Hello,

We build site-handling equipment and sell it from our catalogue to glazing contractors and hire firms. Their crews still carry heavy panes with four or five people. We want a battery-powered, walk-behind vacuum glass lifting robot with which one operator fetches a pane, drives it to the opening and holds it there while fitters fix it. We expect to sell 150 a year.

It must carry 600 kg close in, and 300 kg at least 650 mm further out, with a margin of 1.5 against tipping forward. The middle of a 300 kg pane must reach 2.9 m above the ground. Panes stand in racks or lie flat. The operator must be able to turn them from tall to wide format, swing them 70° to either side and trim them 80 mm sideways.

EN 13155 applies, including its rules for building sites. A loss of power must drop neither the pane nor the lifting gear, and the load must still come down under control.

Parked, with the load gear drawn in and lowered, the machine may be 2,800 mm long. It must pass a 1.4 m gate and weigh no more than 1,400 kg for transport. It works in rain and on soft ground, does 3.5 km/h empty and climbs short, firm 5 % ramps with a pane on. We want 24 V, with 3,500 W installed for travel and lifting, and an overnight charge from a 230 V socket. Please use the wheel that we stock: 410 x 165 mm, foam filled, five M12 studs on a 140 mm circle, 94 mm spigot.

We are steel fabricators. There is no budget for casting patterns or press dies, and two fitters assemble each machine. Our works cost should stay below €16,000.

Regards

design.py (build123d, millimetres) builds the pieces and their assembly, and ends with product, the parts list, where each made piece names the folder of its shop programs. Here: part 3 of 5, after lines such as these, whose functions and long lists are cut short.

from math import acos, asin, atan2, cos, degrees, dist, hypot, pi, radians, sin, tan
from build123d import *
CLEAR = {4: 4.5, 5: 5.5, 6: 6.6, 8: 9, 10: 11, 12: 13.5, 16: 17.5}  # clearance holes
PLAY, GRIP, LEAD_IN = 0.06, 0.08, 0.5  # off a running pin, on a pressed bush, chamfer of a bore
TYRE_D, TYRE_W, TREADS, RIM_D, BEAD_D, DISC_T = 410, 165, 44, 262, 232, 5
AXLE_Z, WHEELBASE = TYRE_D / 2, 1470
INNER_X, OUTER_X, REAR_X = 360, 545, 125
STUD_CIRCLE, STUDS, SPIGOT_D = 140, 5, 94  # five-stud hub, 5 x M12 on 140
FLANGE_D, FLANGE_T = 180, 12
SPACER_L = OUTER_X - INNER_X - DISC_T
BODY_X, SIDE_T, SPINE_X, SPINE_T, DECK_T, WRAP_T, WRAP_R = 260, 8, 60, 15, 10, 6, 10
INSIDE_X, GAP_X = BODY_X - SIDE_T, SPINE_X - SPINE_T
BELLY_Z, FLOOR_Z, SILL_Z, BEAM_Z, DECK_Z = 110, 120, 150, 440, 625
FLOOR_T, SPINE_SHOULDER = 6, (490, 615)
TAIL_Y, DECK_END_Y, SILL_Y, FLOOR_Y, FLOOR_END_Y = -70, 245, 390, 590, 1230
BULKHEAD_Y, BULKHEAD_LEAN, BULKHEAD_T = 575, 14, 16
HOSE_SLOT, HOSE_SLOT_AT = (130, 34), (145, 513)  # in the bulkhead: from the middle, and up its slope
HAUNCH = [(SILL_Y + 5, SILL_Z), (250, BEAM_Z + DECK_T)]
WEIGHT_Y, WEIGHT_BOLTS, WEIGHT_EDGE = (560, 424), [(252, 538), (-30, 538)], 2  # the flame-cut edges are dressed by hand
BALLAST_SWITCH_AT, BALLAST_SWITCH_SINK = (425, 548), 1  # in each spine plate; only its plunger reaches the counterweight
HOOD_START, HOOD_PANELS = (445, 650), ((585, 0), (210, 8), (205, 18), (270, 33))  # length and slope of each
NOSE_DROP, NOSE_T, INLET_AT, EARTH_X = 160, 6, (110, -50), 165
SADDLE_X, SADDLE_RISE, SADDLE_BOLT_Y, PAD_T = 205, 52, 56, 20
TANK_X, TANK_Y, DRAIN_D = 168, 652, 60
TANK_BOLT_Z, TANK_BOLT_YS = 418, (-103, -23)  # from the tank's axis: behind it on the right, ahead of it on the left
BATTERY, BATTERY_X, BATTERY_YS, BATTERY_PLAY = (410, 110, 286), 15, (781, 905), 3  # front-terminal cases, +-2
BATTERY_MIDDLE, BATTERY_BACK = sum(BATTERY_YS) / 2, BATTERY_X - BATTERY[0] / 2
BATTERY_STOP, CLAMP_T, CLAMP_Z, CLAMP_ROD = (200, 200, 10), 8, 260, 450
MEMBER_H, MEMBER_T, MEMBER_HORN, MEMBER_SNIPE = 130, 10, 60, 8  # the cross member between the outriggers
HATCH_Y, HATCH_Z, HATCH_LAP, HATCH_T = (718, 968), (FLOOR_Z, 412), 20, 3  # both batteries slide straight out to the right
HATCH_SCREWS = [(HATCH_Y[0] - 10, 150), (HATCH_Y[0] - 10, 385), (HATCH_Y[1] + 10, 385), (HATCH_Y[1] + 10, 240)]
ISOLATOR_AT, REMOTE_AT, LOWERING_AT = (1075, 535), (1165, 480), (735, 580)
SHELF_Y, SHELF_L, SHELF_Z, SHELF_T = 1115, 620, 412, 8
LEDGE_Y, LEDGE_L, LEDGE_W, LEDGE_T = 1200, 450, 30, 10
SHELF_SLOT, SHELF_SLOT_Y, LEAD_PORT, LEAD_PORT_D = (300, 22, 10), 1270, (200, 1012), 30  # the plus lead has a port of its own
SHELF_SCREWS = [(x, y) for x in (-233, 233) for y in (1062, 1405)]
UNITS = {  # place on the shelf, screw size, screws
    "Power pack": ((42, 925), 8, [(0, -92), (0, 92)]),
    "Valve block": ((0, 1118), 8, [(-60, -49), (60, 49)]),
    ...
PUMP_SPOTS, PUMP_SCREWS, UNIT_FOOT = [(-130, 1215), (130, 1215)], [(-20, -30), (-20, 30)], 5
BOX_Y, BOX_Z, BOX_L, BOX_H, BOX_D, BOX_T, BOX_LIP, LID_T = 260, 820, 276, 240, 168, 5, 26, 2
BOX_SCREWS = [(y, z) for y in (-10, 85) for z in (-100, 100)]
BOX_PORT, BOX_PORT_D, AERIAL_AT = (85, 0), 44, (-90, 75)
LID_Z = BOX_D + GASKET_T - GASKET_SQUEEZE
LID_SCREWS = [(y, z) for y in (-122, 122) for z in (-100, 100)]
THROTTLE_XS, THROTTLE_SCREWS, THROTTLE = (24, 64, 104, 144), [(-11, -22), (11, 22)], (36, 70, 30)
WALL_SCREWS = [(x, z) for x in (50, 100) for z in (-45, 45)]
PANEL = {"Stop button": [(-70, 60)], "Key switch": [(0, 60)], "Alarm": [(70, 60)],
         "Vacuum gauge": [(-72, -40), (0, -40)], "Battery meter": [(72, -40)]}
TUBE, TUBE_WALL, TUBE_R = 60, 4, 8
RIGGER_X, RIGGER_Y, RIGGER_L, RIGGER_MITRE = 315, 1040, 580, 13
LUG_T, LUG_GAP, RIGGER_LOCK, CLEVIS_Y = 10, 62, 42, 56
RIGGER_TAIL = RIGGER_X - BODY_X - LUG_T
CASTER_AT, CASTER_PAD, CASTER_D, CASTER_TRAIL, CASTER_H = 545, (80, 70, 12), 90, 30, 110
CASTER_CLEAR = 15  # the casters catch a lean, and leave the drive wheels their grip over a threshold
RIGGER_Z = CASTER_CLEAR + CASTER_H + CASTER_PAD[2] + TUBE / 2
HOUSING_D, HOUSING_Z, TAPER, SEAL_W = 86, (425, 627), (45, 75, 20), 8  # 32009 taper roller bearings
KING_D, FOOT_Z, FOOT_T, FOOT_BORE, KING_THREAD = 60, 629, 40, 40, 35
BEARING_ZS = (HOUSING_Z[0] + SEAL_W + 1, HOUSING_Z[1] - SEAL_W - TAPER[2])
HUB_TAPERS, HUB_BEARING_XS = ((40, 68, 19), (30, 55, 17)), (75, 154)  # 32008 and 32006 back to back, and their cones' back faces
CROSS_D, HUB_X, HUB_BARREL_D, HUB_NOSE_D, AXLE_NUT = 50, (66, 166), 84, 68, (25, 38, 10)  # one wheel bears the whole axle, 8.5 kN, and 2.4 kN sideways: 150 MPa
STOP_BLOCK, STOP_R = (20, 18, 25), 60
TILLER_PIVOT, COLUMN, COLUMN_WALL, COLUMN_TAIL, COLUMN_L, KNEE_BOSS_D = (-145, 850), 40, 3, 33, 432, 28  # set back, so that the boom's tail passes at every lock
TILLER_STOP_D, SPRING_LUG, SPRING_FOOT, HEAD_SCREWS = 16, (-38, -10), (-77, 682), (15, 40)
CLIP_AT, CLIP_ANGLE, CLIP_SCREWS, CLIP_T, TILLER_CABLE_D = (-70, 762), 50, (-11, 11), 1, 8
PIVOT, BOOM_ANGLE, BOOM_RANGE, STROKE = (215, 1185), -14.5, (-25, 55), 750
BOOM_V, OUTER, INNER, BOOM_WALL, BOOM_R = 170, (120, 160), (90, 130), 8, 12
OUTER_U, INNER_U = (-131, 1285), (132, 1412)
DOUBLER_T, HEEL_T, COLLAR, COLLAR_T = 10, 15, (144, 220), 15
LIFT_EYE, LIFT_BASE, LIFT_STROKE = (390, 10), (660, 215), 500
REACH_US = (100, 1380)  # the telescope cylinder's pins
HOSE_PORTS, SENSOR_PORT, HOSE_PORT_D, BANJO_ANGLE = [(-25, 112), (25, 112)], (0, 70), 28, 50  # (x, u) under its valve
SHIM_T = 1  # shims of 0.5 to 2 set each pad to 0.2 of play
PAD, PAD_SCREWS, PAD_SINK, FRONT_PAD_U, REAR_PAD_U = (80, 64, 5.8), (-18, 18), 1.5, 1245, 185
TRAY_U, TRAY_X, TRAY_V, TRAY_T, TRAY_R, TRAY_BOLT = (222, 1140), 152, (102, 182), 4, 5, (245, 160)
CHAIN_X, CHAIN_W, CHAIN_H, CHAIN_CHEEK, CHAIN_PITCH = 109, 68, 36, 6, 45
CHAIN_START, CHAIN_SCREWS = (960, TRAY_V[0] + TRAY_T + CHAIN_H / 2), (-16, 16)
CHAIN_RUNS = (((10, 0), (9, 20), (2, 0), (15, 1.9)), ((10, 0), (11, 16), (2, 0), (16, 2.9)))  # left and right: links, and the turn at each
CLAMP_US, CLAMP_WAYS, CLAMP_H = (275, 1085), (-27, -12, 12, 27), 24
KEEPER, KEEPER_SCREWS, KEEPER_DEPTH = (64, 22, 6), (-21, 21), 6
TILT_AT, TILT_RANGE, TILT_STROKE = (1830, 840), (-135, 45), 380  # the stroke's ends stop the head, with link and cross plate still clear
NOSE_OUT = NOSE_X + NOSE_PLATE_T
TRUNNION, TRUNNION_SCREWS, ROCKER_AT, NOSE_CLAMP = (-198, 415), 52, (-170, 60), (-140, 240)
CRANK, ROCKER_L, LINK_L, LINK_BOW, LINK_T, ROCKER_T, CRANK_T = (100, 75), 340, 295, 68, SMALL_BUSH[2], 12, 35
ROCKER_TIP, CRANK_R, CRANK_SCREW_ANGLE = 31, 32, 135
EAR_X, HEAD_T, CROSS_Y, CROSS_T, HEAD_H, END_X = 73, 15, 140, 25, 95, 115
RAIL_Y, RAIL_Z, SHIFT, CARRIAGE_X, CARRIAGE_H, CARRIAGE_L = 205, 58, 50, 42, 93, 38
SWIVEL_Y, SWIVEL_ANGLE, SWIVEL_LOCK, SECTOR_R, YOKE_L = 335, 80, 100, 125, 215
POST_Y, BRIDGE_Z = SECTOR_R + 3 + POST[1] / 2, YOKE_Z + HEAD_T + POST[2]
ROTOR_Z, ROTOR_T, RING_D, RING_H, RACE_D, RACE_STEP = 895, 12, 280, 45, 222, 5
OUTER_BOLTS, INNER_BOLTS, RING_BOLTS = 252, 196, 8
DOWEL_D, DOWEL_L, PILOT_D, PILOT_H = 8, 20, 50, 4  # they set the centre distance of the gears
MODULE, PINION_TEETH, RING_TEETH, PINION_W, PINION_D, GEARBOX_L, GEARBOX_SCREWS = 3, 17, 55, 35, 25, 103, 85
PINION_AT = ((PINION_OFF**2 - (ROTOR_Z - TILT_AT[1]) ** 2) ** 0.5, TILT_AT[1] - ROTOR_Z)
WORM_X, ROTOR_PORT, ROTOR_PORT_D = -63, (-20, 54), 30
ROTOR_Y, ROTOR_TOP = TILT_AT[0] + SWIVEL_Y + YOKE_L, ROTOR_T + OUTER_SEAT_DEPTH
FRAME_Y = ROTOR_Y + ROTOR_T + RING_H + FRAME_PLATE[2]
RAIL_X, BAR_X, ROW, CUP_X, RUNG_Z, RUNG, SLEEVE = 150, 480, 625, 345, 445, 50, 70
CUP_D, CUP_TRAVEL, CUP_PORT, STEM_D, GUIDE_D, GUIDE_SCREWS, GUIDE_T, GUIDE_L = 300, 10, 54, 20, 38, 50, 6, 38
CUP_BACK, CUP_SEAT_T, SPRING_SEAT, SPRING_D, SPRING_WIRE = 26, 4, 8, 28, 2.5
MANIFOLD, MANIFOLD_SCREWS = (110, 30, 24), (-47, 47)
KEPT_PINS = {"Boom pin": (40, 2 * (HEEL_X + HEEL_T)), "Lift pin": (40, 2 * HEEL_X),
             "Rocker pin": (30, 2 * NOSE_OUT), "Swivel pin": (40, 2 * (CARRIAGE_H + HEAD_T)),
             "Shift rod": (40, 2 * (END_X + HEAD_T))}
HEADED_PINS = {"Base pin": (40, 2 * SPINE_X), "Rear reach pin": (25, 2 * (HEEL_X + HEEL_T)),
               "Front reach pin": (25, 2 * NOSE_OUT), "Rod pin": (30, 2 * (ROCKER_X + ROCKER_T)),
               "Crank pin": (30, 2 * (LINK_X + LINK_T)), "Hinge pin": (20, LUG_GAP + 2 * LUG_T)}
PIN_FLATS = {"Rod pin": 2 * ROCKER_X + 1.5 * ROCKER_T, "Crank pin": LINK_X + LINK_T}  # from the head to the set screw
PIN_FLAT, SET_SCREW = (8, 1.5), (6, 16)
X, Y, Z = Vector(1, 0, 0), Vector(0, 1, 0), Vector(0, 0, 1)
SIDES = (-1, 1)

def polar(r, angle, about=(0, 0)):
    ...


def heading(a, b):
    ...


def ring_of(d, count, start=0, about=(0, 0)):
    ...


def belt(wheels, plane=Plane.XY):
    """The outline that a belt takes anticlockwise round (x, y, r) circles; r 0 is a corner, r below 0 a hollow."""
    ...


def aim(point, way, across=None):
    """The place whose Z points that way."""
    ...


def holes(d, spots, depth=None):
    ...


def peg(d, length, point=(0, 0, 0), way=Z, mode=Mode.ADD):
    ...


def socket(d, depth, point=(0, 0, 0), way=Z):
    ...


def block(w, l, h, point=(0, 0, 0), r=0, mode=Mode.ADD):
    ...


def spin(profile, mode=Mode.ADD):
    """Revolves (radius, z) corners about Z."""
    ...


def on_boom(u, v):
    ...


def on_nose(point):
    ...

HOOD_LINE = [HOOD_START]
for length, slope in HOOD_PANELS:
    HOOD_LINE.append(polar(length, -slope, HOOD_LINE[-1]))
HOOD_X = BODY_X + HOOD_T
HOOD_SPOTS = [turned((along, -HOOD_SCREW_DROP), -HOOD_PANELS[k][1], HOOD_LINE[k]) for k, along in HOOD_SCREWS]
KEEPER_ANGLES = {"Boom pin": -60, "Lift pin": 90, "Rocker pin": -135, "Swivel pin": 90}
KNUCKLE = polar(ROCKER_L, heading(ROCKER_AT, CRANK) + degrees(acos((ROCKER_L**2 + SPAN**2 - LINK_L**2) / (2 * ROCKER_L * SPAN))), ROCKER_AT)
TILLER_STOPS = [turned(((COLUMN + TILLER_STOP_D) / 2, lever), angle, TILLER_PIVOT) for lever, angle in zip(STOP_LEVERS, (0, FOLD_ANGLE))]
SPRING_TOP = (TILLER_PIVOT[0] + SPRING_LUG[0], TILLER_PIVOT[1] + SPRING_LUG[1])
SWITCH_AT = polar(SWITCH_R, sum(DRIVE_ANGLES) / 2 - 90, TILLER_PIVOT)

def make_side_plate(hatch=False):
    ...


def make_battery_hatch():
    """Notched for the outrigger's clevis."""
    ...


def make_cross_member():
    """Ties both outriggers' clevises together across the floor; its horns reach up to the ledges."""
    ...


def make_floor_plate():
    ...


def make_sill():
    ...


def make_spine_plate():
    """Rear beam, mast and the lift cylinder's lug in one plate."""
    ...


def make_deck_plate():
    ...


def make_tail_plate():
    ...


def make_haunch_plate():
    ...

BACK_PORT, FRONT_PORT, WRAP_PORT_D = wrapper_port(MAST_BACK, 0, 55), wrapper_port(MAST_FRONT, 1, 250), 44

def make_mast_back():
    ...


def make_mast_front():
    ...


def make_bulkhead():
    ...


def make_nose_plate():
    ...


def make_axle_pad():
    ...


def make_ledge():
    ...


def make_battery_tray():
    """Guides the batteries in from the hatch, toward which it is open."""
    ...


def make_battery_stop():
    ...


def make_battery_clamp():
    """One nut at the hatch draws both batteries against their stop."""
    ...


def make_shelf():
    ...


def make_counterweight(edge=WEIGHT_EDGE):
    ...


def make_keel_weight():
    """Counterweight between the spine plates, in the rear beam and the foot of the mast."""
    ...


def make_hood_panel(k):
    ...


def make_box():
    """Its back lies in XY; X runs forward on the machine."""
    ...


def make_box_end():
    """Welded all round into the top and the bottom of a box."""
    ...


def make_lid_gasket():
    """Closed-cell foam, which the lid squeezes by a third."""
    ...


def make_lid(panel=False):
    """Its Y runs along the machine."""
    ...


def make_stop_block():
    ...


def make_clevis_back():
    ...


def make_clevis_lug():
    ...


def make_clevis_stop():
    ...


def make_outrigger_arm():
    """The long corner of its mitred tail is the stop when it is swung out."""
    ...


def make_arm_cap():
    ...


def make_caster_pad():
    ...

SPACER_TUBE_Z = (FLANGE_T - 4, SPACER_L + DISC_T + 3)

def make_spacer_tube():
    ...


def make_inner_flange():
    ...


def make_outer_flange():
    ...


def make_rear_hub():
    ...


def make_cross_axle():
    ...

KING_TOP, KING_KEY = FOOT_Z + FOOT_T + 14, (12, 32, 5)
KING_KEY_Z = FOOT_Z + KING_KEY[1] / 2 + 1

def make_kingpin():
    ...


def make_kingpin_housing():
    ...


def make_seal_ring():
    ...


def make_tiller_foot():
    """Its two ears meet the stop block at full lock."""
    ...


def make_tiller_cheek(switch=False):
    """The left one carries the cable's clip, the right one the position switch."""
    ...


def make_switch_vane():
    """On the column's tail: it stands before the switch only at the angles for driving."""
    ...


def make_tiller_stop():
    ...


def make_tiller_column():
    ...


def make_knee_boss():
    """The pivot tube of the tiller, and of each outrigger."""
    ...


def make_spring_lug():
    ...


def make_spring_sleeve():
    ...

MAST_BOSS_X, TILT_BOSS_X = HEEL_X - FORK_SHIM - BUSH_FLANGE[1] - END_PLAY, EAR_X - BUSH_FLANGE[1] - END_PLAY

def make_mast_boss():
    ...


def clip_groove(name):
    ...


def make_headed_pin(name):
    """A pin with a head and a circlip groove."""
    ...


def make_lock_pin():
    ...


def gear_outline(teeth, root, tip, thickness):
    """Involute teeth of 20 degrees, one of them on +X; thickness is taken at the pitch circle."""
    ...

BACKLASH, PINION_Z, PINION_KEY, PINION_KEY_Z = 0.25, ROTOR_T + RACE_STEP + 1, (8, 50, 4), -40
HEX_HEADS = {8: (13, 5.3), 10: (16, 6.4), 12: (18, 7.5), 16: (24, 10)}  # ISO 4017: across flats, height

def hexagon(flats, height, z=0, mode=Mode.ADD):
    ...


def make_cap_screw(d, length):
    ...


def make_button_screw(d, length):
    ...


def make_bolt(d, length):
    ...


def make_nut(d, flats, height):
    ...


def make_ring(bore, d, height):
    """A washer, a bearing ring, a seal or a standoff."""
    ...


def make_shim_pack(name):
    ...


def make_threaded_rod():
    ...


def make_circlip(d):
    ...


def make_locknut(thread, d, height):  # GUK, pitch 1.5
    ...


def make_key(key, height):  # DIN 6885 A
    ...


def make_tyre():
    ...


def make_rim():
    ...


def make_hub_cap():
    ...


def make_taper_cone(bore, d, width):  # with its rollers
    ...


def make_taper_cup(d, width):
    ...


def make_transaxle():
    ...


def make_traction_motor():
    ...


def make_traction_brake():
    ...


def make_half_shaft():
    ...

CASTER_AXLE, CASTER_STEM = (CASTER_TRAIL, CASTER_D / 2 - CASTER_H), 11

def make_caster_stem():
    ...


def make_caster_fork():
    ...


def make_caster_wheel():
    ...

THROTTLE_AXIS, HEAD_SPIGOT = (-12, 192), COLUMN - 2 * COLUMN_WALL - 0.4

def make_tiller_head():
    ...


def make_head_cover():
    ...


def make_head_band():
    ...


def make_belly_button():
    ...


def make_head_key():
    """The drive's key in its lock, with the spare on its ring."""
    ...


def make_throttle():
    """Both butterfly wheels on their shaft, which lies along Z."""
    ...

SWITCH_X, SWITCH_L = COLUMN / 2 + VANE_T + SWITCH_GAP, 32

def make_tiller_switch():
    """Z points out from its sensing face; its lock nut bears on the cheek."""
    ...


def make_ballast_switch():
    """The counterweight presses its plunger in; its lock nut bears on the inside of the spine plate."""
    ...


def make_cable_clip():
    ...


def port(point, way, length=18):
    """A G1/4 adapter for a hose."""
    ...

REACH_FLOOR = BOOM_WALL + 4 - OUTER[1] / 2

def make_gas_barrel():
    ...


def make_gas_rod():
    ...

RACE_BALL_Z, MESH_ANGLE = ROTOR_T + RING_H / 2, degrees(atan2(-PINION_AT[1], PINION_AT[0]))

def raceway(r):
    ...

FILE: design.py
def make_inner_race():
    pitch, r, top = MODULE * RING_TEETH / 2, RACE_D / 2 - 0.05, ROTOR_T + RING_H
    with BuildPart() as p:
        spin([(0, ROTOR_T + RACE_STEP), (r, ROTOR_T + RACE_STEP), *raceway(r), (r, top), (0, top)])
        gaps = gear_outline(RING_TEETH, pitch - 0.8 * MODULE, pitch + 1.25 * MODULE, pi * MODULE / 2 + 0.1)
        extrude(gaps.rotate(Axis.Z, MESH_ANGLE), top, dir=Z, mode=Mode.SUBTRACT)
        holes(10, [(*spot, top) for spot in ring_of(INNER_BOLTS, RING_BOLTS, 22.5)], 20)
        holes(DOWEL_D + 0.02, [(*spot, top) for spot in ring_of(INNER_BOLTS, 2)], 12)
    return p.part


WORM_Z, GEARBOX_H = -GEARBOX_L / 2, 144


def make_rotator_gearbox():
    with BuildPart() as p:
        block(124, GEARBOX_H, GEARBOX_L - 16, (6, 0, 8 - GEARBOX_L), 22)
        peg(108, GEARBOX_L, way=-Z)
        block(64, GEARBOX_H, 70, (WORM_X, 0, WORM_Z - 35), 8)
        peg(98, 10, (WORM_X, GEARBOX_H / 2, WORM_Z), Y)
        peg(PILOT_D - 0.04, PILOT_H)
        holes(40.1, [(0, 0)])
        holes(8, ring_of(GEARBOX_SCREWS, 4, 45), 18)
    return p.part


def make_rotator_motor():
    with BuildPart() as p:
        spin([(0, 0), (44, 0), (44, 135), (46, 135), (46, 166, 8), (0, 166)])  # the brake is under the end cap
        block(20, 40, 60, (-50, 0, 95), 4)
    return p.part


def make_rotator_output():
    with BuildPart() as p:
        peg(40, GEARBOX_L, way=-Z)
        holes(PINION_D, [(0, 0)])
        block(15.8, PINION_KEY[0], GEARBOX_L, (7.9, 0, -GEARBOX_L), mode=Mode.SUBTRACT)
    return p.part


CUP_PLATE_Z, CUP_LIP_Z = CUP_BACK + 10, CUP_BACK + 59


def make_cup_plate():
    with BuildPart() as p:
        spin([(0, CUP_BACK), (20, CUP_BACK), (20, CUP_PLATE_Z), (78, CUP_PLATE_Z, 3), (80, CUP_PLATE_Z + 16), (0, CUP_PLATE_Z + 16)])
        holes(STEM_D, [(0, 0, CUP_BACK)], 22)
        holes(13.16, [(0, -CUP_PORT)])  # G1/4
        for spot in ring_of(124, 6):
            socket(15, 6, (*spot, CUP_PLATE_Z))
            peg(10, 5, (*spot, CUP_PLATE_Z + 1))
    return p.part


def make_cup_pad():
    seat, r = CUP_PLATE_Z + 16, CUP_D / 2
    with BuildPart() as p:
        spin([(0, seat), (80, seat), (80, seat - 10), (92, seat - 10, 5), (98, seat - 2, 8), (128, seat + 8, 50), (r, CUP_LIP_Z - 5, 3), (r, CUP_LIP_Z), (r - 8, CUP_LIP_Z), (110, CUP_LIP_Z - 13, 40), (0, CUP_LIP_Z - 13)])
        holes(8, [(0, -CUP_PORT)])
    return p.part


BARB = (34, 0, -18)


def make_cup_valve():
    with BuildPart() as p:
        spin([(0, -26), (8, -26), (8, -5), (9.5, -5), (9.5, 0), (6.58, 0), (6.58, 9), (0, 9)])
        peg(12, BARB[0], (0, 0, BARB[2]), X)
        block(22, 5, 4, (0, 0, -30), 2)
    return p.part


def make_tube_plug():
    inner = TUBE - 2 * TUBE_WALL
    with BuildPart() as p:
        block(TUBE, TUBE, 5, r=TUBE_R)
        block(inner - 3, inner - 3, 16, (0, 0, -16), 3)
        for z in (-6, -11, -16):
            block(inner + GRIP, inner + GRIP, 1.5, (0, 0, z), TUBE_R - TUBE_WALL + GRIP / 2)
        block(inner - 7, inner - 7, 16, (0, 0, -16), 2, Mode.SUBTRACT)
    return p.part


def make_manifold():
    with BuildPart() as p:
        block(*MANIFOLD, r=3)
        chamfer(p.edges().group_by(Axis.Z)[-1], 2)
        holes(CLEAR[5], [(x, 0) for x in MANIFOLD_SCREWS])
    return p.part


# ---------------------------------------------------------------- bought: cable chains, in (u, v)


def chain_links(runs):
    """The place of each link: back along the tray, round the bend, and forward to the nose."""
    links, pin, way = [], CHAIN_START, 180
    for count, turn in runs:
        for _ in range(count):
            way -= turn
            links.append(Location(pin, way))
            pin = polar(CHAIN_PITCH, way, pin)
    return links


def make_chain_link(end=False):
    """It turns on the stud of the link before; an end link has a tapped pad."""
    r, half = CHAIN_H / 2, CHAIN_W / 2
    inside, web = half - CHAIN_CHEEK, (r + 2, CHAIN_PITCH - r - 2)
    with BuildPart() as p:
        extrude(belt([(0, 0, r), (web[1], 2 - r, 0), (web[1], r - 2, 0)], Plane.XY.offset(half - 2.9)), 2.9, dir=Z)
        holes(10.2, [(0, 0)])
        extrude(belt([(CHAIN_PITCH, 0, r), (web[0], r - 2, 0), (web[0], 2 - r, 0)], Plane.XY.offset(inside)), 2.9, dir=Z)
        block(web[1] - web[0], CHAIN_H - 4, CHAIN_CHEEK, (CHAIN_PITCH / 2, 0, inside))
        peg(10, CHAIN_CHEEK + 1, (CHAIN_PITCH, 0, inside))
        for side in SIDES:
            block(14, 3, inside, (web[0] + 7, side * (r - 3.5), 0))
        if end:
            block(26, 7, inside - 0.5, (CHAIN_PITCH / 2, 3.5 - r, 0))
            holes(6, [aim((CHAIN_PITCH / 2, -r, CHAIN_SCREWS[1]), Y)], 8)
        mirror(about=Plane.XY)
    return p.part


def make_hose_clamp():
    with BuildPart() as p:
        block(72, 30, CLAMP_H, r=3)
        holes(12.2, [aim((x, 0, CLAMP_H / 2), Y) for x in CLAMP_WAYS])
        holes(CLEAR[6], [(0, 0)])
    return p.part


# ---------------------------------------------------------------- bought: hydraulics, vacuum and electrics

FERRULE_L, BANJO_EYE = 58, 25


def make_throttle_valve():
    w, h, d = THROTTLE
    with BuildPart() as p:
        block(w, h, d, r=4)
        holes(CLEAR[5], THROTTLE_SCREWS)
        holes(13.16, [aim((0, s * h / 2, d / 2), Y) for s in SIDES], 13)  # G1/4
    return p.part


def make_valve_knob():
    with BuildPart() as p:
        spin([(0, 0), (8, 0), (8, 12), (12.5, 12), (12.5, 24, 2), (4, 24), (4, 22), (0, 22)])
    return p.part


def make_hose_end():
    with BuildPart() as p:
        spin([(0, -10), (6.58, -10), (6.58, 0), (8, 0), (8, 25), (11, 25), (11, FERRULE_L - 2), (9.5, FERRULE_L), (0, FERRULE_L)])
        hexagon(19, 6)
        hexagon(19, 12, 9)
    return p.part


def make_banjo_end():
    """Its sleeve reaches through the boom's floor, and its bolt is tightened from outside."""
    with BuildPart() as p:
        spin([(0, -10), (6.58, -10), (6.58, 0), (9.5, 0), (9.5, BANJO_EYE - 9), (13, BANJO_EYE - 9), (13, BANJO_EYE + 9), (0, BANJO_EYE + 9)])
        hexagon(19, 8, BANJO_EYE + 9)
        peg(14, 25, (0, 0, BANJO_EYE), X)
        peg(22, FERRULE_L - 25, (25, 0, BANJO_EYE), X)
    return p.part


def make_grommet(w, h, r, t):
    with BuildPart() as p:
        block(w, h, t, r=r)
        for z in (-2, t):
            block(w + 5, h + 5, 2, (0, 0, z), r + 2.5)
        block(w - 5, h - 5, t + 4, (0, 0, -2), r - 2.5, Mode.SUBTRACT)
    return p.part


def make_round_grommet(t, d=WRAP_PORT_D):
    r = d / 2
    with BuildPart() as p:
        spin([(r - 2.5, 2), (r + 3, 2), (r + 3, 0), (r, 0), (r, -t), (r + 3, -t), (r + 3, -t - 2), (r - 2.5, -t - 2)])
    return p.part


def unit_foot(name, w, l):
    block(w, l, UNIT_FOOT, r=4)
    holes(CLEAR[UNITS[name][1]], UNITS[name][2])


PACK_PORTS = [(x, 87, 70) for x in (-19, 19)]  # return and pressure


def make_power_pack():
    with BuildPart() as p:
        unit_foot("Power pack", 60, 210)
        block(64, 140, 170, (0, 0, UNIT_FOOT), 6)  # gear pump, relief and check valves
        for x, y, z in PACK_PORTS:  # elbows, G1/4
            block(20, 30, 25, (x, y - 3, z - 25))
            socket(13.16, 13, (x, y, z), -Z)
    return p.part


def make_pump_motor():
    with BuildPart() as p:
        peg(125, 165, (32, 0, 105), X)
        block(50, 50, 30, (150, 0, 160), 10)  # start contactor
        for y in (-14, 14):
            peg(8, 14, (150, y, 190))
    return p.part


def make_oil_tank():
    with BuildPart() as p:
        block(250, 240, 200, (-157, 0, UNIT_FOOT), 25)
        fillet(p.edges().group_by(Axis.Z)[-1], 15)
        peg(44, 24, (-72, 60, 204))
        block(242, 232, 180, (-157, 0, UNIT_FOOT + 4), 21, Mode.SUBTRACT)
    return p.part


VALVE_XS, VALVE_TOP = [30 * k - 135 for k in range(10)], 93  # eight working ports, return, pressure
BLOCK_PORTS = [(x, -22, VALVE_TOP - 18) for x in VALVE_XS[8:]]

def make_valve_block():
    with BuildPart() as p:
        unit_foot("Valve block", 160, 116)
        block(300, 80, 70, (0, 0, UNIT_FOOT), 2)
        for x in VALVE_XS[:8]:
            peg(28, 58, (x, 20, 75))
            port((x, -22, VALVE_TOP - 18), Z)
        peg(36, 64, (sum(VALVE_XS[8:]) / 2, 20, 75))  # proportional flow regulator
        holes(13.16, BLOCK_PORTS, 13)  # G1/4
    return p.part


def make_contactor():
    with BuildPart() as p:
        unit_foot("Main contactor", 100, 40)
        block(60, 44, 70, (0, 0, UNIT_FOOT), 5)
        for x in (-16, 16):
            peg(8, 16, (x, 0, 75))
    return p.part


ROTATOR_SOCKETS, ROTATOR_SOCKET_Z = [(x, y) for y in (17, -17) for x in (18, -18)], 60  # keyed: supply, motor; signals in, signals on


def make_rotator_controller():
    with BuildPart() as p:
        unit_foot("Rotator controller", 100, 72)
        block(68, 68, 45, (0, 0, UNIT_FOOT), 5)
        for spot in ROTATOR_SOCKETS:
            peg(14, 10, (*spot, ROTATOR_SOCKET_Z), -Z)
    return p.part


FUSE_WAYS, FUSE_POST_X, SMALL_UNIT_H = (-22, 0, 22), 22, 35
LIMITER_SOCKETS = [(x, y) for x in (-15, 15) for y in FUSE_WAYS]  # keyed: lift, telescope, tilt; negative, valves, traction


def make_fuse_box():
    with BuildPart() as p:
        unit_foot("Fuse box", 40, 98)
        block(60, 66, SMALL_UNIT_H - UNIT_FOOT, (0, 0, UNIT_FOOT), 4)
        for spot in [(0, 0), *((s * FUSE_POST_X, y) for s in SIDES for y in FUSE_WAYS)]:  # the negative stud, and both ends of each way
            peg(5, 8, (*spot, SMALL_UNIT_H))
    return p.part


def make_load_limiter():
    with BuildPart() as p:
        unit_foot("Load limiter", 40, 98)
        block(60, 66, SMALL_UNIT_H - UNIT_FOOT, (0, 0, UNIT_FOOT), 4)
        for spot in LIMITER_SOCKETS:
            peg(14, 8, (*spot, SMALL_UNIT_H))
    return p.part


CONTROLLER_STUDS = (-45, -15, 15, 45)


def make_controller():
    with BuildPart() as p:
        unit_foot("Traction controller", 180, 116)
        block(144, 110, 42, (0, 0, UNIT_FOOT), 10)
        block(44, 16, 14, (0, 35, 47), 2)  # keyed signal socket
        for x in CONTROLLER_STUDS:
            peg(8, 14, (x, -35, 47))
    return p.part


def make_charger():
    with BuildPart() as p:
        unit_foot("Charger", 200, 104)
        block(164, 100, 50, (0, 0, UNIT_FOOT), 6)
        for k in range(7):
            block(150, 3, 12, (0, 14 * k - 42, 55))
    return p.part


def make_vacuum_pump():
    with BuildPart() as p:
        block(150, 74, UNIT_FOOT, r=4)
        holes(CLEAR[6], PUMP_SCREWS)
        block(54, 56, 85, (45, 0, UNIT_FOOT), 8)
        peg(46, 92, (20, 0, 36), -X)
        peg(12, 16, (45, 0, 90))
    return p.part


TANK_D, TANK_ZS, TANK_PORTS = 140, (-240, 80), (-30, 30)


def make_vacuum_tank():
    reach, cock = INSIDE_X - TANK_X, BELLY_Z + 1 - TANK_BOLT_Z
    with BuildPart() as p:
        block(20, 40, 40, (reach - 14, 0, -20))
        block(12, 36 - TANK_BOLT_YS[0], 40, (reach - 6, TANK_BOLT_YS[0] / 2 + 2, -20))
        spin([(0, TANK_ZS[0]), (TANK_D / 2, TANK_ZS[0], 28), (TANK_D / 2, TANK_ZS[1], 28), (0, TANK_ZS[1])])
        peg(12, TANK_ZS[0] + 1 - cock, (0, 0, cock))  # water from wet glass stays in the tank
        peg(22, 24, (0, 0, cock))  # drain cock, in the floor's hole
        for y in TANK_PORTS:  # check valve and filter
            peg(22, 32, (0, y, TANK_ZS[1] - 2))
        spin([(0, TANK_ZS[0] + 2), (TANK_D / 2 - 2, TANK_ZS[0] + 2, 26), (TANK_D / 2 - 2, TANK_ZS[1] - 3, 26), (0, TANK_ZS[1] - 3)], Mode.SUBTRACT)
        holes(10, [aim((reach, y, 0), X) for y in TANK_BOLT_YS], 13)
    return p.part


POLE_STEP, POLE_Y, POLE_H = 40, 28, 16
POLE_X, POLE_Z = BATTERY[0] / 2 - POLE_STEP, BATTERY[2] - POLE_STEP / 2


def make_battery():
    with BuildPart() as p:
        block(*BATTERY, r=8)
        block(POLE_STEP, BATTERY[1], POLE_STEP, (POLE_X + POLE_STEP / 2, 0, BATTERY[2] - POLE_STEP), mode=Mode.SUBTRACT)
        for side in SIDES:
            peg(18, POLE_H, (POLE_X, side * POLE_Y, POLE_Z), X)  # M8 terminals, facing the hatch
            socket(8, POLE_H, (POLE_X + POLE_H, side * POLE_Y, POLE_Z), -X)
    return p.part


POLE_FUSE, POLE_BOLT = (30, 26, 20), 12


def make_pole_fuse():
    """Its insulated bolt holds it and the lead's lug on the terminal."""
    with BuildPart() as p:
        block(*POLE_FUSE, r=3)
        hexagon(*HEX_HEADS[8], POLE_FUSE[2])
        peg(8, POLE_BOLT, way=-Z)
    return p.part


def make_receiver():
    with BuildPart() as p:
        block(80, 120, 34, r=5)
        holes(5, [(x - 75, z) for x, z in WALL_SCREWS], 10)
    return p.part


def make_vacuum_valve():
    with BuildPart() as p:
        block(80, 50, 30, r=3)
        for x in (-27, 0, 27):  # the tank's switch, the cups' switch and the latching solenoid
            peg(24, 22, (x, 0, 30))
        holes(5, [(x - 75, 0) for x, z in WALL_SCREWS if z > 0], 10)
    return p.part


DEVICE_L = 38


def make_panel_device(face, height, knob=None):
    """A 22 mm panel device: its bezel, and a knob (diameter, height) if it has one."""
    with BuildPart() as p:
        spin([(0, -DEVICE_L), (9, -DEVICE_L), (9, -16), (11, -16), (11, 0), (face / 2, 0), (face / 2, height, 1.5), (0, height)])
        if knob:
            spin([(0, height), (7, height), (7, height + 6), (knob[0] / 2, height + 6), (knob[0] / 2, height + knob[1], 4), (0, height + knob[1])])
    return p.part


ISOLATOR_STUDS, ISOLATOR_L = (-14, 14), SIDE_T + 60


def make_isolator():
    """It goes in from behind the panel, whose face is z = 0."""
    with BuildPart() as p:
        peg(56, 42, (0, 0, -SIDE_T), -Z)
        peg(22, SIDE_T + 12, (0, 0, -SIDE_T))
        block(19, 8, 26, (0, 0, 12), 3)
        for x in ISOLATOR_STUDS:
            peg(10, 19, (x, 0, -ISOLATOR_L))
    return p.part


def make_remote():
    with BuildPart() as p:
        block(66, 190, 42, r=14)
        for spot in [(x, 22 * k - 78) for x in (-14, 14) for k in range(7)]:
            peg(15, 3, (*spot, 42))
        peg(26, 12, (0, 78, 42))
    return p.part


# ---------------------------------------------------------------- places


def upright(x, at=(0, 0), angle=0):
    """The place of a plate that is seen from the right."""
    return aim((x, *at), X, (0, *polar(1, angle)))


def pair(x, t, at=(0, 0), angle=0):
    return [upright(-x - t, at, angle), upright(x, at, angle)]


def across(x, at):
    """Two places on one cross axis, facing outward."""
    return [aim((side * x, *at), side * X) for side in SIDES]


def along(a, b):
    """The place of a cylinder between two pins: X across, Y to the rear or up."""
    return aim((0, *a), (0, b[0] - a[0], b[1] - a[1]), -X)


def spotted(places, spots, z=0):
    return [place * Pos(*spot, z) for place in places for spot in spots]


def pin_place(name, at, angle=0):
    return aim((-{**KEPT_PINS, **HEADED_PINS}[name][1] / 2, *at), -X, (0, *polar(1, angle)))


def keeper_place(name, pin):
    return pin * Pos(KEPT_PINS[name][0] / 2 - KEEPER_DEPTH + KEEPER[1] / 2, 0, 0)


def set_screw_place(name):
    return PINS[name] * aim((HEADED_PINS[name][0] / 2 - PIN_FLAT[1] + SET_SCREW[1], 0, -PIN_FLATS[name]), X)


def clip_place(name, pin):
    return pin * Pos(0, 0, clip_groove(name)[1] + 0.1)


def shim_place(name, pin):
    """Against the circlip, with the end play on its other side."""
    return pin * Pos(0, 0, clip_groove(name)[2])


FLIP = Rot(0, 180, 0)
BOOM = Pos(0, *PIVOT) * Rot(BOOM_ANGLE, 0, 0)
U, V = Vector(0, *polar(1, BOOM_ANGLE)), Vector(0, *polar(1, BOOM_ANGLE + 90))
HOODS = [Pos(0, *start) * Rot(-slope, 0, 0) for start, (_, slope) in zip(HOOD_LINE, HOOD_PANELS)]
NOSE_WAY, BULKHEAD_WAY = Vector(0, *polar(1, -HOOD_PANELS[-1][1])), Vector(0, *polar(1, BULKHEAD_LEAN))
NOSE = aim(Vector(0, *HOOD_LINE[-1]) - NOSE_WAY * NOSE_T, NOSE_WAY, -X)
BULKHEADS = [aim((0, BULKHEAD_Y, SILL_Z), BULKHEAD_WAY, -X), aim(Vector(0, BULKHEAD_Y, SILL_Z) + BULKHEAD_WAY * BULKHEAD_T, -BULKHEAD_WAY, X)]
HAUNCH_WAY = Vector(0, *polar(1, heading(*HAUNCH) - 90))
BALLAST_SWITCHES = [aim((s * (SPINE_X - BALLAST_SWITCH_SINK), *BALLAST_SWITCH_AT), -s * X) for s in SIDES]
BOXES = across(SPINE_X, (BOX_Y, BOX_Z))
LIDS = [box * Rot(0, 0, 90) for box in BOXES]
THROTTLES = [box * aim((-BOX_L / 2, 0, x), -X, Z) for box, xs in zip(BOXES, (THROTTLE_XS, THROTTLE_XS[:2])) for x in xs]
DEVICES = {name: spotted(BOXES[1:], spots, LID_Z + LID_T) for name, spots in PANEL.items()}
AERIAL, BREATHER = [box * aim((BOX_L / 2, *AERIAL_AT), X) for box in BOXES]
ISOLATOR, LOWERING, INLET = upright(BODY_X, ISOLATOR_AT), upright(BODY_X, LOWERING_AT), NOSE * Pos(*INLET_AT, NOSE_T)
EARTH = NOSE * Pos(EARTH_X, INLET_AT[1], 0) * FLIP
BATTERIES = [Pos(BATTERY_X, y, FLOOR_Z) for y in BATTERY_YS]
MAIN_FUSE = BATTERIES[1] * aim((POLE_X + POLE_H, POLE_Y, POLE_Z), X)
CLAMP = upright(BATTERY_BACK + BATTERY[0], (BATTERY_MIDDLE, CLAMP_Z))
SHELF = {name: Pos(*spot, SHELF_Z + SHELF_T) for name, (spot, _, _) in UNITS.items()}
PUMPS = [Pos(*spot, SHELF_Z + SHELF_T) for spot in PUMP_SPOTS]
TANKS = [Pos(s * TANK_X, TANK_Y, TANK_BOLT_Z) * Rot(0, 0, 90 - 90 * s) for s in SIDES]
RIGGERS = [Pos(-RIGGER_X, RIGGER_Y, RIGGER_Z) * FLIP, Pos(RIGGER_X, RIGGER_Y, RIGGER_Z)]
RIGGER_PINS = [Pos(s * RIGGER_X, RIGGER_Y, RIGGER_Z + LUG_GAP / 2 + LUG_T) for s in SIDES]
CASTERS = [Pos(s * (RIGGER_X + CASTER_AT), RIGGER_Y, CASTER_CLEAR + CASTER_H) * Rot(0, 0, -90) for s in SIDES]
CASTER_WHEELS = [caster * aim((CASTER_AXLE[0], 0, CASTER_AXLE[1]), Y) for caster in CASTERS]
AXLE = Pos(0, WHEELBASE, AXLE_Z)
FRONTS, REARS = across(0, (WHEELBASE, AXLE_Z)), across(0, (0, AXLE_Z))
SPACERS = [front * Pos(0, 0, INNER_X + DISC_T / 2) for front in FRONTS]
WHEELS = [*(f * Pos(0, 0, INNER_X) for f in FRONTS), *(f * Pos(0, 0, OUTER_X) * Rot(0, 0, 180) for f in FRONTS), *(r * Pos(0, 0, REAR_X) for r in REARS)]
TAPERS = [Pos(0, 0, BEARING_ZS[0]), Pos(0, 0, BEARING_ZS[1] + TAPER[2]) * FLIP]
HUB_INNERS, HUB_OUTERS = [[rear * Pos(0, 0, x) * turn for rear in REARS] for x, turn in zip(HUB_BEARING_XS, (Pos(), FLIP))]
TILLER = Pos(0, *TILLER_PIVOT)
GRIPS = TILLER * Pos(0, 0, COLUMN_L)
CABLE_CLIP = aim((-LUG_GAP / 2 - LUG_T, *CLIP_AT), -X, (0, *polar(1, CLIP_ANGLE)))
HINGE_PINS = [*RIGGER_PINS, pin_place("Hinge pin", TILLER_PIVOT)]
GAS, LIFT, TILT = along(SPRING_FOOT, SPRING_TOP), along(LIFT_BASE, on_boom(*LIFT_EYE)), along(on_nose(TRUNNION), on_nose(KNUCKLE))
REACH = along(on_boom(REACH_US[0], BOOM_V), on_boom(REACH_US[1], BOOM_V))
BANJOS = [BOOM * aim((x, u, BOOM_V + REACH_FLOOR), -Z, (*polar(1, 90 + BANJO_ANGLE), 0)) for x, u in HOSE_PORTS]
PUMP_LINES = [[SHELF[name] * Pos(*spot) for spot in spots] for name, spots in (("Power pack", PACK_PORTS), ("Valve block", BLOCK_PORTS))]
TUBE_FACES = [(-X, 0), (X, 0), (-Z, 1), (Z, 1)]
FRONT_SHIMS = [BOOM * aim(Vector(0, FRONT_PAD_U, BOOM_V) + way * (OUTER[k] / 2 - BOOM_WALL), -way, Y) for way, k in TUBE_FACES]
REAR_SHIMS = [BOOM * aim(Vector(0, REAR_PAD_U, BOOM_V) + way * INNER[k] / 2, way, Y) for way, k in TUBE_FACES]
FRONT_PADS, REAR_PADS = [spotted(shims, [(0, 0)], SHIM_T) for shims in (FRONT_SHIMS, REAR_SHIMS)]
COLLAR_AT = BOOM * aim((0, OUTER_U[1], BOOM_V), Y)
PAD_KEEPERS = [COLLAR_AT * Pos(0, 0, COLLAR_T) * Rot(0, 0, angle) for angle in (0, 180)]
CHAINS = [[upright(s * CHAIN_X, PIVOT, BOOM_ANGLE) * link for link in chain_links(runs)] for s, runs in zip(SIDES, CHAIN_RUNS)]
CHAIN_TIPS = [chain[-1] * aim((CHAIN_PITCH, -CHAIN_H / 2, 0), Y, Z) for chain in CHAINS]
TRAY_CLAMPS = [BOOM * Pos(s * CHAIN_X, u, TRAY_V[0]) * FLIP for s in SIDES for u in CLAMP_US]
NOSE_CLAMPS = [aim((s * NOSE_OUT, *on_nose(NOSE_CLAMP)), s * X, Z) for s in SIDES]
TRUNNIONS = across(NOSE_OUT, on_nose(TRUNNION))
ROCKER, LINK = (on_nose(ROCKER_AT), heading(ROCKER_AT, KNUCKLE)), (on_nose(CRANK), heading(CRANK, KNUCKLE))
SWIVEL = Pos(0, *on_nose((SWIVEL_Y, 0)))
PLUNGER = SWIVEL * Pos(0, SWIVEL_LOCK, BRIDGE_Z + HEAD_T)
ROD_SLEEVES = [upright(-CARRIAGE_X, on_nose((RAIL_Y, s * RAIL_Z))) for s in SIDES]
PINS = {"Boom pin": pin_place("Boom pin", PIVOT, KEEPER_ANGLES["Boom pin"] + BOOM_ANGLE),
        "Lift pin": pin_place("Lift pin", on_boom(*LIFT_EYE), KEEPER_ANGLES["Lift pin"] + BOOM_ANGLE),
        "Rocker pin": pin_place("Rocker pin", ROCKER[0], KEEPER_ANGLES["Rocker pin"]),
        "Swivel pin": SWIVEL * Pos(0, 0, CARRIAGE_H + HEAD_T) * Rot(0, 0, KEEPER_ANGLES["Swivel pin"]),
        "Base pin": pin_place("Base pin", LIFT_BASE), "Rod pin": pin_place("Rod pin", on_nose(KNUCKLE), ROCKER[1]), "Crank pin": pin_place("Crank pin", LINK[0], CRANK_SCREW_ANGLE),
        "Rear reach pin": pin_place("Rear reach pin", on_boom(REACH_US[0], BOOM_V)), "Front reach pin": pin_place("Front reach pin", on_boom(REACH_US[1], BOOM_V))}
KEEPERS = [keeper_place(name, PINS[name]) for name in KEEPER_ANGLES]
TILT_PIN_AT = aim((-EAR_X - HEAD_T, *TILT_AT), -X, -Z)
ROD_KEEPER, SHIFTER = across(END_X + HEAD_T, on_nose((RAIL_Y, 0)))[0], upright(CARRIAGE_X + HEAD_T, on_nose((RAIL_Y, 0)))
ROTOR = aim((0, ROTOR_Y, ROTOR_Z), Y)
GEARBOX = ROTOR * Pos(PINION_AT[0], -PINION_AT[1], 0)
PINION = GEARBOX * Rot(0, 0, MESH_ANGLE)
FRAME = aim((0, FRAME_Y + TUBE / 2, ROTOR_Z), Y)
CUP_SPOTS = [(s * CUP_X, row * ROW) for row in (-1, 0, 1) for s in SIDES]
CUPS = [FRAME * Pos(x, y, TUBE / 2) * Rot(0, 0, 180 * (y < 0)) for x, y in CUP_SPOTS]
CUP_VALVES = [FRAME * Pos(x, y + (CUP_PORT if y < 0 else -CUP_PORT), TUBE / 2 + CUP_PLATE_Z) * Rot(0, 0, heading((x, y), (0, y + 500 * (y < 0)))) for x, y in CUP_SPOTS]
RUNGS = [FRAME * Rot(0, 0, angle) * Pos(0, RUNG_Z, 0) for angle in (180, 0)]
MANIFOLDS = [rung * aim((0, RUNG / 2, 0), Y) for rung in RUNGS]
STEM_WASHERS = [cup * Pos(0, 0, -GUIDE_L) * FLIP for cup in CUPS]

DRIVES, REAR_WHEELS, ARMS, FORKS, ROLLERS, ARM_LOCKS = [[f"{hand} {name}" for hand in ("left", "right")] for name in ("drive", "rear wheel", "outrigger", "caster", "caster wheel", "outrigger lock")]
CUP_BODIES = [f"cup {k}" for k in range(1, 7)]
CHAIN_BODIES = [["boom", *(f"{hand} chain {k}" for k in range(1, len(chain) - 1)), "inner boom"] for hand, chain in zip(("left", "right"), CHAINS)]
COPIES = {}  # piece: [(body, place), ...]


def put(name, piece, body, *places):
    """Copies of a piece, on one body or each on its own."""
    COPIES[name] = list(zip([body] * len(places) if isinstance(body, str) else body, places, strict=True))
    return [place * piece for place in places]


def each(bodies, count):
    return [body for body in bodies for _ in range(count)]


if __name__ == "__main__":
    assembly = Compound(children=[
        *put("Floor plate", make_floor_plate(), "chassis", Pos(0, 0, FLOOR_Z - FLOOR_T)),  # Floor plate
        *put("Sill", make_sill(), "chassis", Pos(0, 0, BELLY_Z)),  # Sill
        *put("Spine plate", make_spine_plate(), "chassis", *pair(GAP_X, SPINE_T)),  # Spine plate
        *put("Keel weight", make_keel_weight(), "chassis", upright(-GAP_X)),  # Keel weight
        *put("Left side plate", make_side_plate(), "chassis", upright(-BODY_X)),  # Left side plate
        *put("Right side plate", make_side_plate(hatch=True), "chassis", upright(INSIDE_X)),  # Right side plate
        *put("Cross member", make_cross_member(), "chassis", aim((0, RIGGER_Y + MEMBER_T / 2, 0), -Y)),  # Cross member
        *put("Battery hatch", make_battery_hatch(), "chassis", upright(BODY_X)),  # Battery hatch
        *put("Deck plate", make_deck_plate(), "chassis", Pos(0, 0, BEAM_Z), Pos(0, 0, DECK_Z - DECK_T)),  # Deck plate
        *put("Tail plate", make_tail_plate(), "chassis", aim((0, TAIL_Y, (BEAM_Z + DECK_Z) / 2), Y)),  # Tail plate
        *put("Haunch plate", make_haunch_plate(), "chassis", aim((Vector(0, *HAUNCH[0]) + Vector(0, *HAUNCH[1])) / 2, HAUNCH_WAY)),  # Haunch plate
        *put("Mast back", make_mast_back(), "chassis", Rot(0, 0, 90)),  # Mast back
        *put("Mast front", make_mast_front(), "chassis", Rot(0, 0, 90)),  # Mast front
        *put("Mast boss", make_mast_boss(), "chassis", upright(-MAST_BOSS_X, PIVOT)),  # Mast boss
        *put("Kingpin housing", make_kingpin_housing(), "chassis", Pos()),  # Kingpin housing
        *put("Stop block", make_stop_block(), ["chassis", "carriage"], Pos(0, STOP_R, DECK_Z), SWIVEL * Pos(0, -STOP_R, -CARRIAGE_H)),  # Stop block
        *put("Bulkhead", make_bulkhead(), "chassis", *BULKHEADS),  # Bulkhead
        *put("Nose plate", make_nose_plate(), "chassis", NOSE),  # Nose plate
        *put("Axle pad", make_axle_pad(), "chassis", *[AXLE * Pos(s * SADDLE_X, 0, SADDLE_RISE) for s in SIDES]),  # Axle pad
        *put("Ledge", make_ledge(), "chassis", Pos(LEDGE_W / 2 - INSIDE_X, LEDGE_Y, SHELF_Z) * FLIP, Pos(INSIDE_X - LEDGE_W / 2, LEDGE_Y, SHELF_Z - LEDGE_T)),  # Ledge
        *put("Battery tray", make_battery_tray(), "chassis", Pos(0, BATTERY_MIDDLE, FLOOR_Z)),  # Battery tray
        *put("Battery stop", make_battery_stop(), "chassis", upright(BATTERY_BACK - BATTERY_STOP[2], (BATTERY_MIDDLE, 0))),  # Battery stop
        *put("Clevis back", make_clevis_back(), "chassis", *across(BODY_X, (RIGGER_Y, RIGGER_Z))),  # Clevis back
        *put("Clevis lug", make_clevis_lug(), "chassis", *[rigger * Pos(0, 0, z) for rigger in RIGGERS for z in (LUG_GAP / 2, -LUG_GAP / 2 - LUG_T)]),  # Clevis lug
        *put("Clevis stop", make_clevis_stop(), "chassis", *[rigger * aim((-RIGGER_TAIL, 7 - CLEVIS_Y, 0), X, Z) for rigger in RIGGERS]),  # Clevis stop
        *put("Counterweight", make_counterweight(), "chassis", *pair(SPINE_X, BODY_X - SPINE_X)),  # Counterweight
        *put("Weight washer", make_ring(17, 50, 3), "chassis", *[p for spot in WEIGHT_BOLTS for p in across(BODY_X, spot)]),  # Weight washer
        *put("Weight bolt", make_bolt(16, 220), "chassis", *[p for spot in WEIGHT_BOLTS for p in across(BODY_X + 3, spot)]),  # Weight bolt
        *put("Ballast switch", make_ballast_switch(), "chassis", *BALLAST_SWITCHES),  # Ballast switch
        *put("Hood top", make_hood_panel(0), "chassis", HOODS[0]),  # Hood top
        *put("Hood crown", make_hood_panel(1), "chassis", HOODS[1]),  # Hood crown
        *put("Hood slope", make_hood_panel(2), "chassis", HOODS[2]),  # Hood slope
        *put("Hood nose", make_hood_panel(3), "chassis", HOODS[3]),  # Hood nose
        *put("Hood screw", make_button_screw(6, 12), "chassis", *[p for spot in HOOD_SPOTS for p in across(HOOD_X, spot)], *[upright(BODY_X + HATCH_T, spot) for spot in HATCH_SCREWS]),  # Hood screw
        *put("Hose grommet", make_grommet(*HOSE_SLOT, 15, BULKHEAD_T), "chassis", *spotted(BULKHEADS, [HOSE_SLOT_AT])),  # Hose grommet
        *put("Mast grommet", make_round_grommet(WRAP_T), "chassis", *[Rot(0, 0, 90) * p for p in (BACK_PORT, FRONT_PORT)]),  # Mast grommet

        *put("Transaxle", make_transaxle(), "chassis", AXLE),  # Transaxle
        *put("Traction motor", make_traction_motor(), "chassis", AXLE),  # Traction motor
        *put("Traction brake", make_traction_brake(), "chassis", AXLE),  # Traction brake
        *put("Half shaft", make_half_shaft(), DRIVES, *FRONTS),  # Half shaft
        *put("Saddle bolt", make_bolt(12, 30), "chassis", *[AXLE * aim((s * SADDLE_X, t * SADDLE_BOLT_Y, SADDLE_RISE - 12), -Z) for s in SIDES for t in SIDES]),  # Saddle bolt
        *put("Tyre", make_tyre(), 2 * DRIVES + REAR_WHEELS, *WHEELS),  # Tyre
        *put("Rim", make_rim(), 2 * DRIVES + REAR_WHEELS, *WHEELS),  # Rim
        *put("Inner flange", make_inner_flange(), DRIVES, *SPACERS),  # Inner flange
        *put("Spacer tube", make_spacer_tube(), DRIVES, *spotted(SPACERS, [(0, 0)], SPACER_TUBE_Z[0])),  # Spacer tube
        *put("Outer flange", make_outer_flange(), DRIVES, *spotted(SPACERS, [(0, 0)], SPACER_L - FLANGE_T)),  # Outer flange
        *put("Wheel nut", make_nut(12, 18, 10.8), each(DRIVES, STUDS), *spotted(SPACERS, ring_of(STUD_CIRCLE, STUDS), FLANGE_T)),  # Wheel nut
        *put("Wheel bolt", make_bolt(12, 20), each(DRIVES + REAR_WHEELS, STUDS), *spotted(WHEELS[2:], ring_of(STUD_CIRCLE, STUDS), DISC_T / 2)),  # Wheel bolt

        *put("Taper cup", make_taper_cup(*TAPER[1:]), "chassis", *TAPERS),  # Taper cup
        *put("Taper cone", make_taper_cone(*TAPER), "steering", *TAPERS),  # Taper cone
        *put("Kingpin seal", make_ring(KING_D, TAPER[1], SEAL_W - 1), "chassis", Pos(0, 0, HOUSING_Z[0]), Pos(0, 0, HOUSING_Z[1]) * FLIP),  # Kingpin seal
        *put("Kingpin", make_kingpin(), "steering", Pos()),  # Kingpin
        *put("Cross axle", make_cross_axle(), "steering", REARS[1]),  # Cross axle
        *put("Seal ring", make_seal_ring(), "steering", Pos(0, 0, BEARING_ZS[1] + TAPER[2])),  # Seal ring
        *put("Kingpin key", make_key(KING_KEY, 8), "steering", Pos(FOOT_BORE / 2 - KING_KEY[2], 0, KING_KEY_Z)),  # Kingpin key
        *put("Tiller foot", make_tiller_foot(), "steering", Pos(0, 0, FOOT_Z)),  # Tiller foot
        *put("Kingpin nut", make_locknut(KING_THREAD, 53, 11), "steering", Pos(0, 0, FOOT_Z + FOOT_T)),  # Kingpin nut
        *put("Tiller cheek", make_tiller_cheek(), "steering", upright(-LUG_GAP / 2 - LUG_T)),  # Tiller cheek
        *put("Switch cheek", make_tiller_cheek(switch=True), "steering", upright(LUG_GAP / 2)),  # Switch cheek
        *put("Tiller switch", make_tiller_switch(), "steering", upright(SWITCH_X, SWITCH_AT)),  # Tiller switch
        *put("Cable clip", make_cable_clip(), "steering", CABLE_CLIP),  # Cable clip
        *put("Clip screw", make_button_screw(4, 8), "steering", *spotted([CABLE_CLIP], [(x, 0) for x in CLIP_SCREWS], CLIP_T)),  # Clip screw
        *put("Tiller stop", make_tiller_stop(), "steering", *[upright(-LUG_GAP / 2 - LUG_T, spot) for spot in TILLER_STOPS]),  # Tiller stop
        *put("Rear hub", make_rear_hub(), REAR_WHEELS, *REARS),  # Rear hub
        *put("Inner hub cup", make_taper_cup(*HUB_TAPERS[0][1:]), REAR_WHEELS, *HUB_INNERS),  # Inner hub cup
        *put("Inner hub cone", make_taper_cone(*HUB_TAPERS[0]), "steering", *HUB_INNERS),  # Inner hub cone
        *put("Outer hub cup", make_taper_cup(*HUB_TAPERS[1][1:]), REAR_WHEELS, *HUB_OUTERS),  # Outer hub cup
        *put("Outer hub cone", make_taper_cone(*HUB_TAPERS[1]), "steering", *HUB_OUTERS),  # Outer hub cone
        *put("Hub seal", make_ring(CROSS_D, HUB_TAPERS[0][1], SEAL_W - 1), REAR_WHEELS, *spotted(REARS, [(0, 0)], HUB_X[0])),  # Hub seal
        *put("Axle nut", make_locknut(*AXLE_NUT), "steering", *spotted(REARS, [(0, 0)], HUB_BEARING_XS[1])),  # Axle nut
        *put("Hub cap", make_hub_cap(), REAR_WHEELS, *spotted(REARS, [(0, 0)], HUB_X[1])),  # Hub cap

        *put("Tiller column", make_tiller_column(), "tiller", TILLER),  # Tiller column
        *put("Knee boss", make_knee_boss(), "tiller", upright((1 - LUG_GAP) / 2, TILLER_PIVOT)),  # Knee boss
        *put("Spring lug", make_spring_lug(), "tiller", *pair(4.5, 5, SPRING_TOP)),  # Spring lug
        *put("Switch vane", make_switch_vane(), "tiller", upright(COLUMN / 2, TILLER_PIVOT)),  # Switch vane
        *put("Gas spring barrel", make_gas_barrel(), "gas spring", GAS),  # Gas spring barrel
        *put("Gas spring rod", make_gas_rod(), "gas spring rod", GAS),  # Gas spring rod
        *put("Spring sleeve", make_spring_sleeve(), "steering", *across(4.5, SPRING_FOOT)),  # Spring sleeve
        *put("Spring foot screw", make_cap_screw(8, 95), "steering", across(LUG_GAP / 2 + LUG_T, SPRING_FOOT)[0]),  # Spring foot screw
        *put("Spring top screw", make_cap_screw(8, 30), "tiller", across(9.5, SPRING_TOP)[0]),  # Spring top screw
        *put("Spring nut", make_nut(8, 13, 9.2), ["steering", "tiller"], across(LUG_GAP / 2 + LUG_T, SPRING_FOOT)[1], across(9.5, SPRING_TOP)[1]),  # Spring nut
        *put("Tiller head", make_tiller_head(), "tiller", GRIPS),  # Tiller head
        *put("Head cover", make_head_cover(), "tiller", GRIPS),  # Head cover
        *put("Head band", make_head_band(), "tiller", GRIPS),  # Head band
        *put("Belly button", make_belly_button(), "tiller", GRIPS),  # Belly button

        *put("Head key", make_head_key(), "tiller", GRIPS),  # Head key
        *put("Throttle", make_throttle(), "tiller", GRIPS * upright(0, THROTTLE_AXIS)),  # Throttle
        *put("Head screw", make_button_screw(8, 16), "tiller", *[GRIPS * aim((COLUMN / 2, 0, -z), X) for z in HEAD_SCREWS]),  # Head screw

        *put("Outrigger arm", make_outrigger_arm(), ARMS, *RIGGERS),  # Outrigger arm
        *put("Arm boss", make_knee_boss(), ARMS, *spotted(RIGGERS, [(0, 0)], (1 - LUG_GAP) / 2)),  # Arm boss
        *put("Arm cap", make_arm_cap(), ARMS, *across(RIGGER_X + RIGGER_L, (RIGGER_Y, RIGGER_Z))),  # Arm cap
        *put("Caster pad", make_caster_pad(), ARMS, *[caster * Rot(0, 0, 90) for caster in CASTERS]),  # Caster pad
        *put("Caster stem", make_caster_stem(), ARMS, *CASTERS),  # Caster stem
        *put("Caster fork", make_caster_fork(), FORKS, *CASTERS),  # Caster fork
        *put("Caster wheel", make_caster_wheel(), ROLLERS, *CASTER_WHEELS),  # Caster wheel
        *put("Hinge pin", make_headed_pin("Hinge pin"), ["chassis", "chassis", "steering"], *HINGE_PINS),  # Hinge pin
        *put("Hinge shims", make_shim_pack("Hinge pin"), ["chassis", "chassis", "steering"], *[shim_place("Hinge pin", pin) for pin in HINGE_PINS]),  # Hinge shims
        *put("Hinge clip", make_circlip(20), ["chassis", "chassis", "steering"], *[clip_place("Hinge pin", pin) for pin in HINGE_PINS]),  # Hinge clip
        *put("Lock pin", make_lock_pin(), ARM_LOCKS, *[pin * Pos(s * RIGGER_LOCK, 0, 0) for pin, s in zip(RIGGER_PINS, SIDES)]),  # Lock pin

        *put("Battery", make_battery(), "chassis", *BATTERIES),  # Battery
        *put("Pole fuse", make_pole_fuse(), "chassis", MAIN_FUSE),  # Pole fuse
        *put("Battery clamp", make_battery_clamp(), "chassis", CLAMP),  # Battery clamp
        *put("Clamp rod", make_threaded_rod(), "chassis", CLAMP * Pos(0, 0, -BATTERY[0] - BATTERY_STOP[2])),  # Clamp rod
        *put("Clamp nut", make_nut(8, 13, 9.2), "chassis", CLAMP * Pos(0, 0, CLAMP_T)),  # Clamp nut
        *put("Vacuum tank", make_vacuum_tank(), "chassis", *TANKS),  # Vacuum tank
        *put("Tank bolt", make_bolt(10, 20), "chassis", *[tank * aim((BODY_X - TANK_X, y, 0), X) for tank in TANKS for y in TANK_BOLT_YS]),  # Tank bolt
        *put("Shelf", make_shelf(), "chassis", Pos(0, 0, SHELF_Z)),  # Shelf
        *put("Shelf grommet", make_grommet(*SHELF_SLOT, SHELF_T), "chassis", Pos(0, SHELF_SLOT_Y, SHELF_Z)),  # Shelf grommet
        *put("Lead grommet", make_round_grommet(SHELF_T, LEAD_PORT_D), "chassis", Pos(*LEAD_PORT, SHELF_Z + SHELF_T)),  # Lead grommet
        *put("Shelf screw", make_cap_screw(8, 20), "chassis", *spotted([Pos()], SHELF_SCREWS, SHELF_Z + SHELF_T)),  # Shelf screw
        *put("Power pack", make_power_pack(), "chassis", SHELF["Power pack"]),  # Power pack
        *put("Pump motor", make_pump_motor(), "chassis", SHELF["Power pack"]),  # Pump motor
        *put("Oil tank", make_oil_tank(), "chassis", SHELF["Power pack"]),  # Oil tank
        *put("Valve block", make_valve_block(), "chassis", SHELF["Valve block"]),  # Valve block
        *put("Main contactor", make_contactor(), "chassis", SHELF["Main contactor"]),  # Main contactor
        *put("Rotator controller", make_rotator_controller(), "chassis", SHELF["Rotator controller"]),  # Rotator controller
        *put("Fuse box", make_fuse_box(), "chassis", SHELF["Fuse box"]),  # Fuse box
        *put("Load limiter", make_load_limiter(), "chassis", SHELF["Load limiter"]),  # Load limiter
        *put("Traction controller", make_controller(), "chassis", SHELF["Traction controller"]),  # Traction controller
        *put("Charger", make_charger(), "chassis", SHELF["Charger"]),  # Charger
        *put("Vacuum pump", make_vacuum_pump(), "chassis", *PUMPS),  # Vacuum pump
        *put("Pack screw", make_cap_screw(8, 14), "chassis", *[p for n, (_, size, screws) in UNITS.items() if size == 8 for p in spotted([SHELF[n]], screws, UNIT_FOOT)]),  # Pack screw
        *put("Unit screw", make_cap_screw(6, 12), "chassis", *[p for n, (_, size, screws) in UNITS.items() if size == 6 for p in spotted([SHELF[n]], screws, UNIT_FOOT)], *spotted(PUMPS, PUMP_SCREWS, UNIT_FOOT)),  # Unit screw
        *put("Isolator", make_isolator(), "chassis", ISOLATOR),  # Isolator
        *put("Lowering knob", make_panel_device(30, 6, (32, 24)), "chassis", LOWERING),  # Lowering knob
        *put("Charging inlet", make_panel_device(48, 14), "chassis", INLET),  # Charging inlet
        *put("Earth terminal", make_ring(6.4, 14, 2), "chassis", EARTH),  # Earth terminal
        *put("Earth screw", make_cap_screw(6, 8), "chassis", EARTH * Pos(0, 0, 2)),  # Earth screw
        *put("Remote", make_remote(), "chassis", upright(BODY_X, REMOTE_AT)),  # Remote

        *put("Mast box", make_box(), "chassis", *BOXES),  # Mast box
        *put("Box end", make_box_end(), "chassis", *[box * aim((0, y, 0), -Y) for box in BOXES for y in (BOX_T - BOX_H / 2, BOX_H / 2)]),  # Box end
        *put("Lid gasket", make_lid_gasket(), "chassis", *spotted(BOXES, [(0, 0)], BOX_D)),  # Lid gasket
        *put("Box screw", make_cap_screw(8, 16), "chassis", *spotted(BOXES, BOX_SCREWS, BOX_T)),  # Box screw
        *put("Box grommet", make_round_grommet(BOX_T + SPINE_T), "chassis", *spotted(BOXES, [BOX_PORT], BOX_T)),  # Box grommet
        *put("Plain lid", make_lid(), "chassis", LIDS[0]),  # Plain lid
        *put("Panel lid", make_lid(panel=True), "chassis", LIDS[1]),  # Panel lid
        *put("Lid screw", make_button_screw(5, 12), "chassis", *spotted(BOXES, LID_SCREWS, LID_Z + LID_T)),  # Lid screw
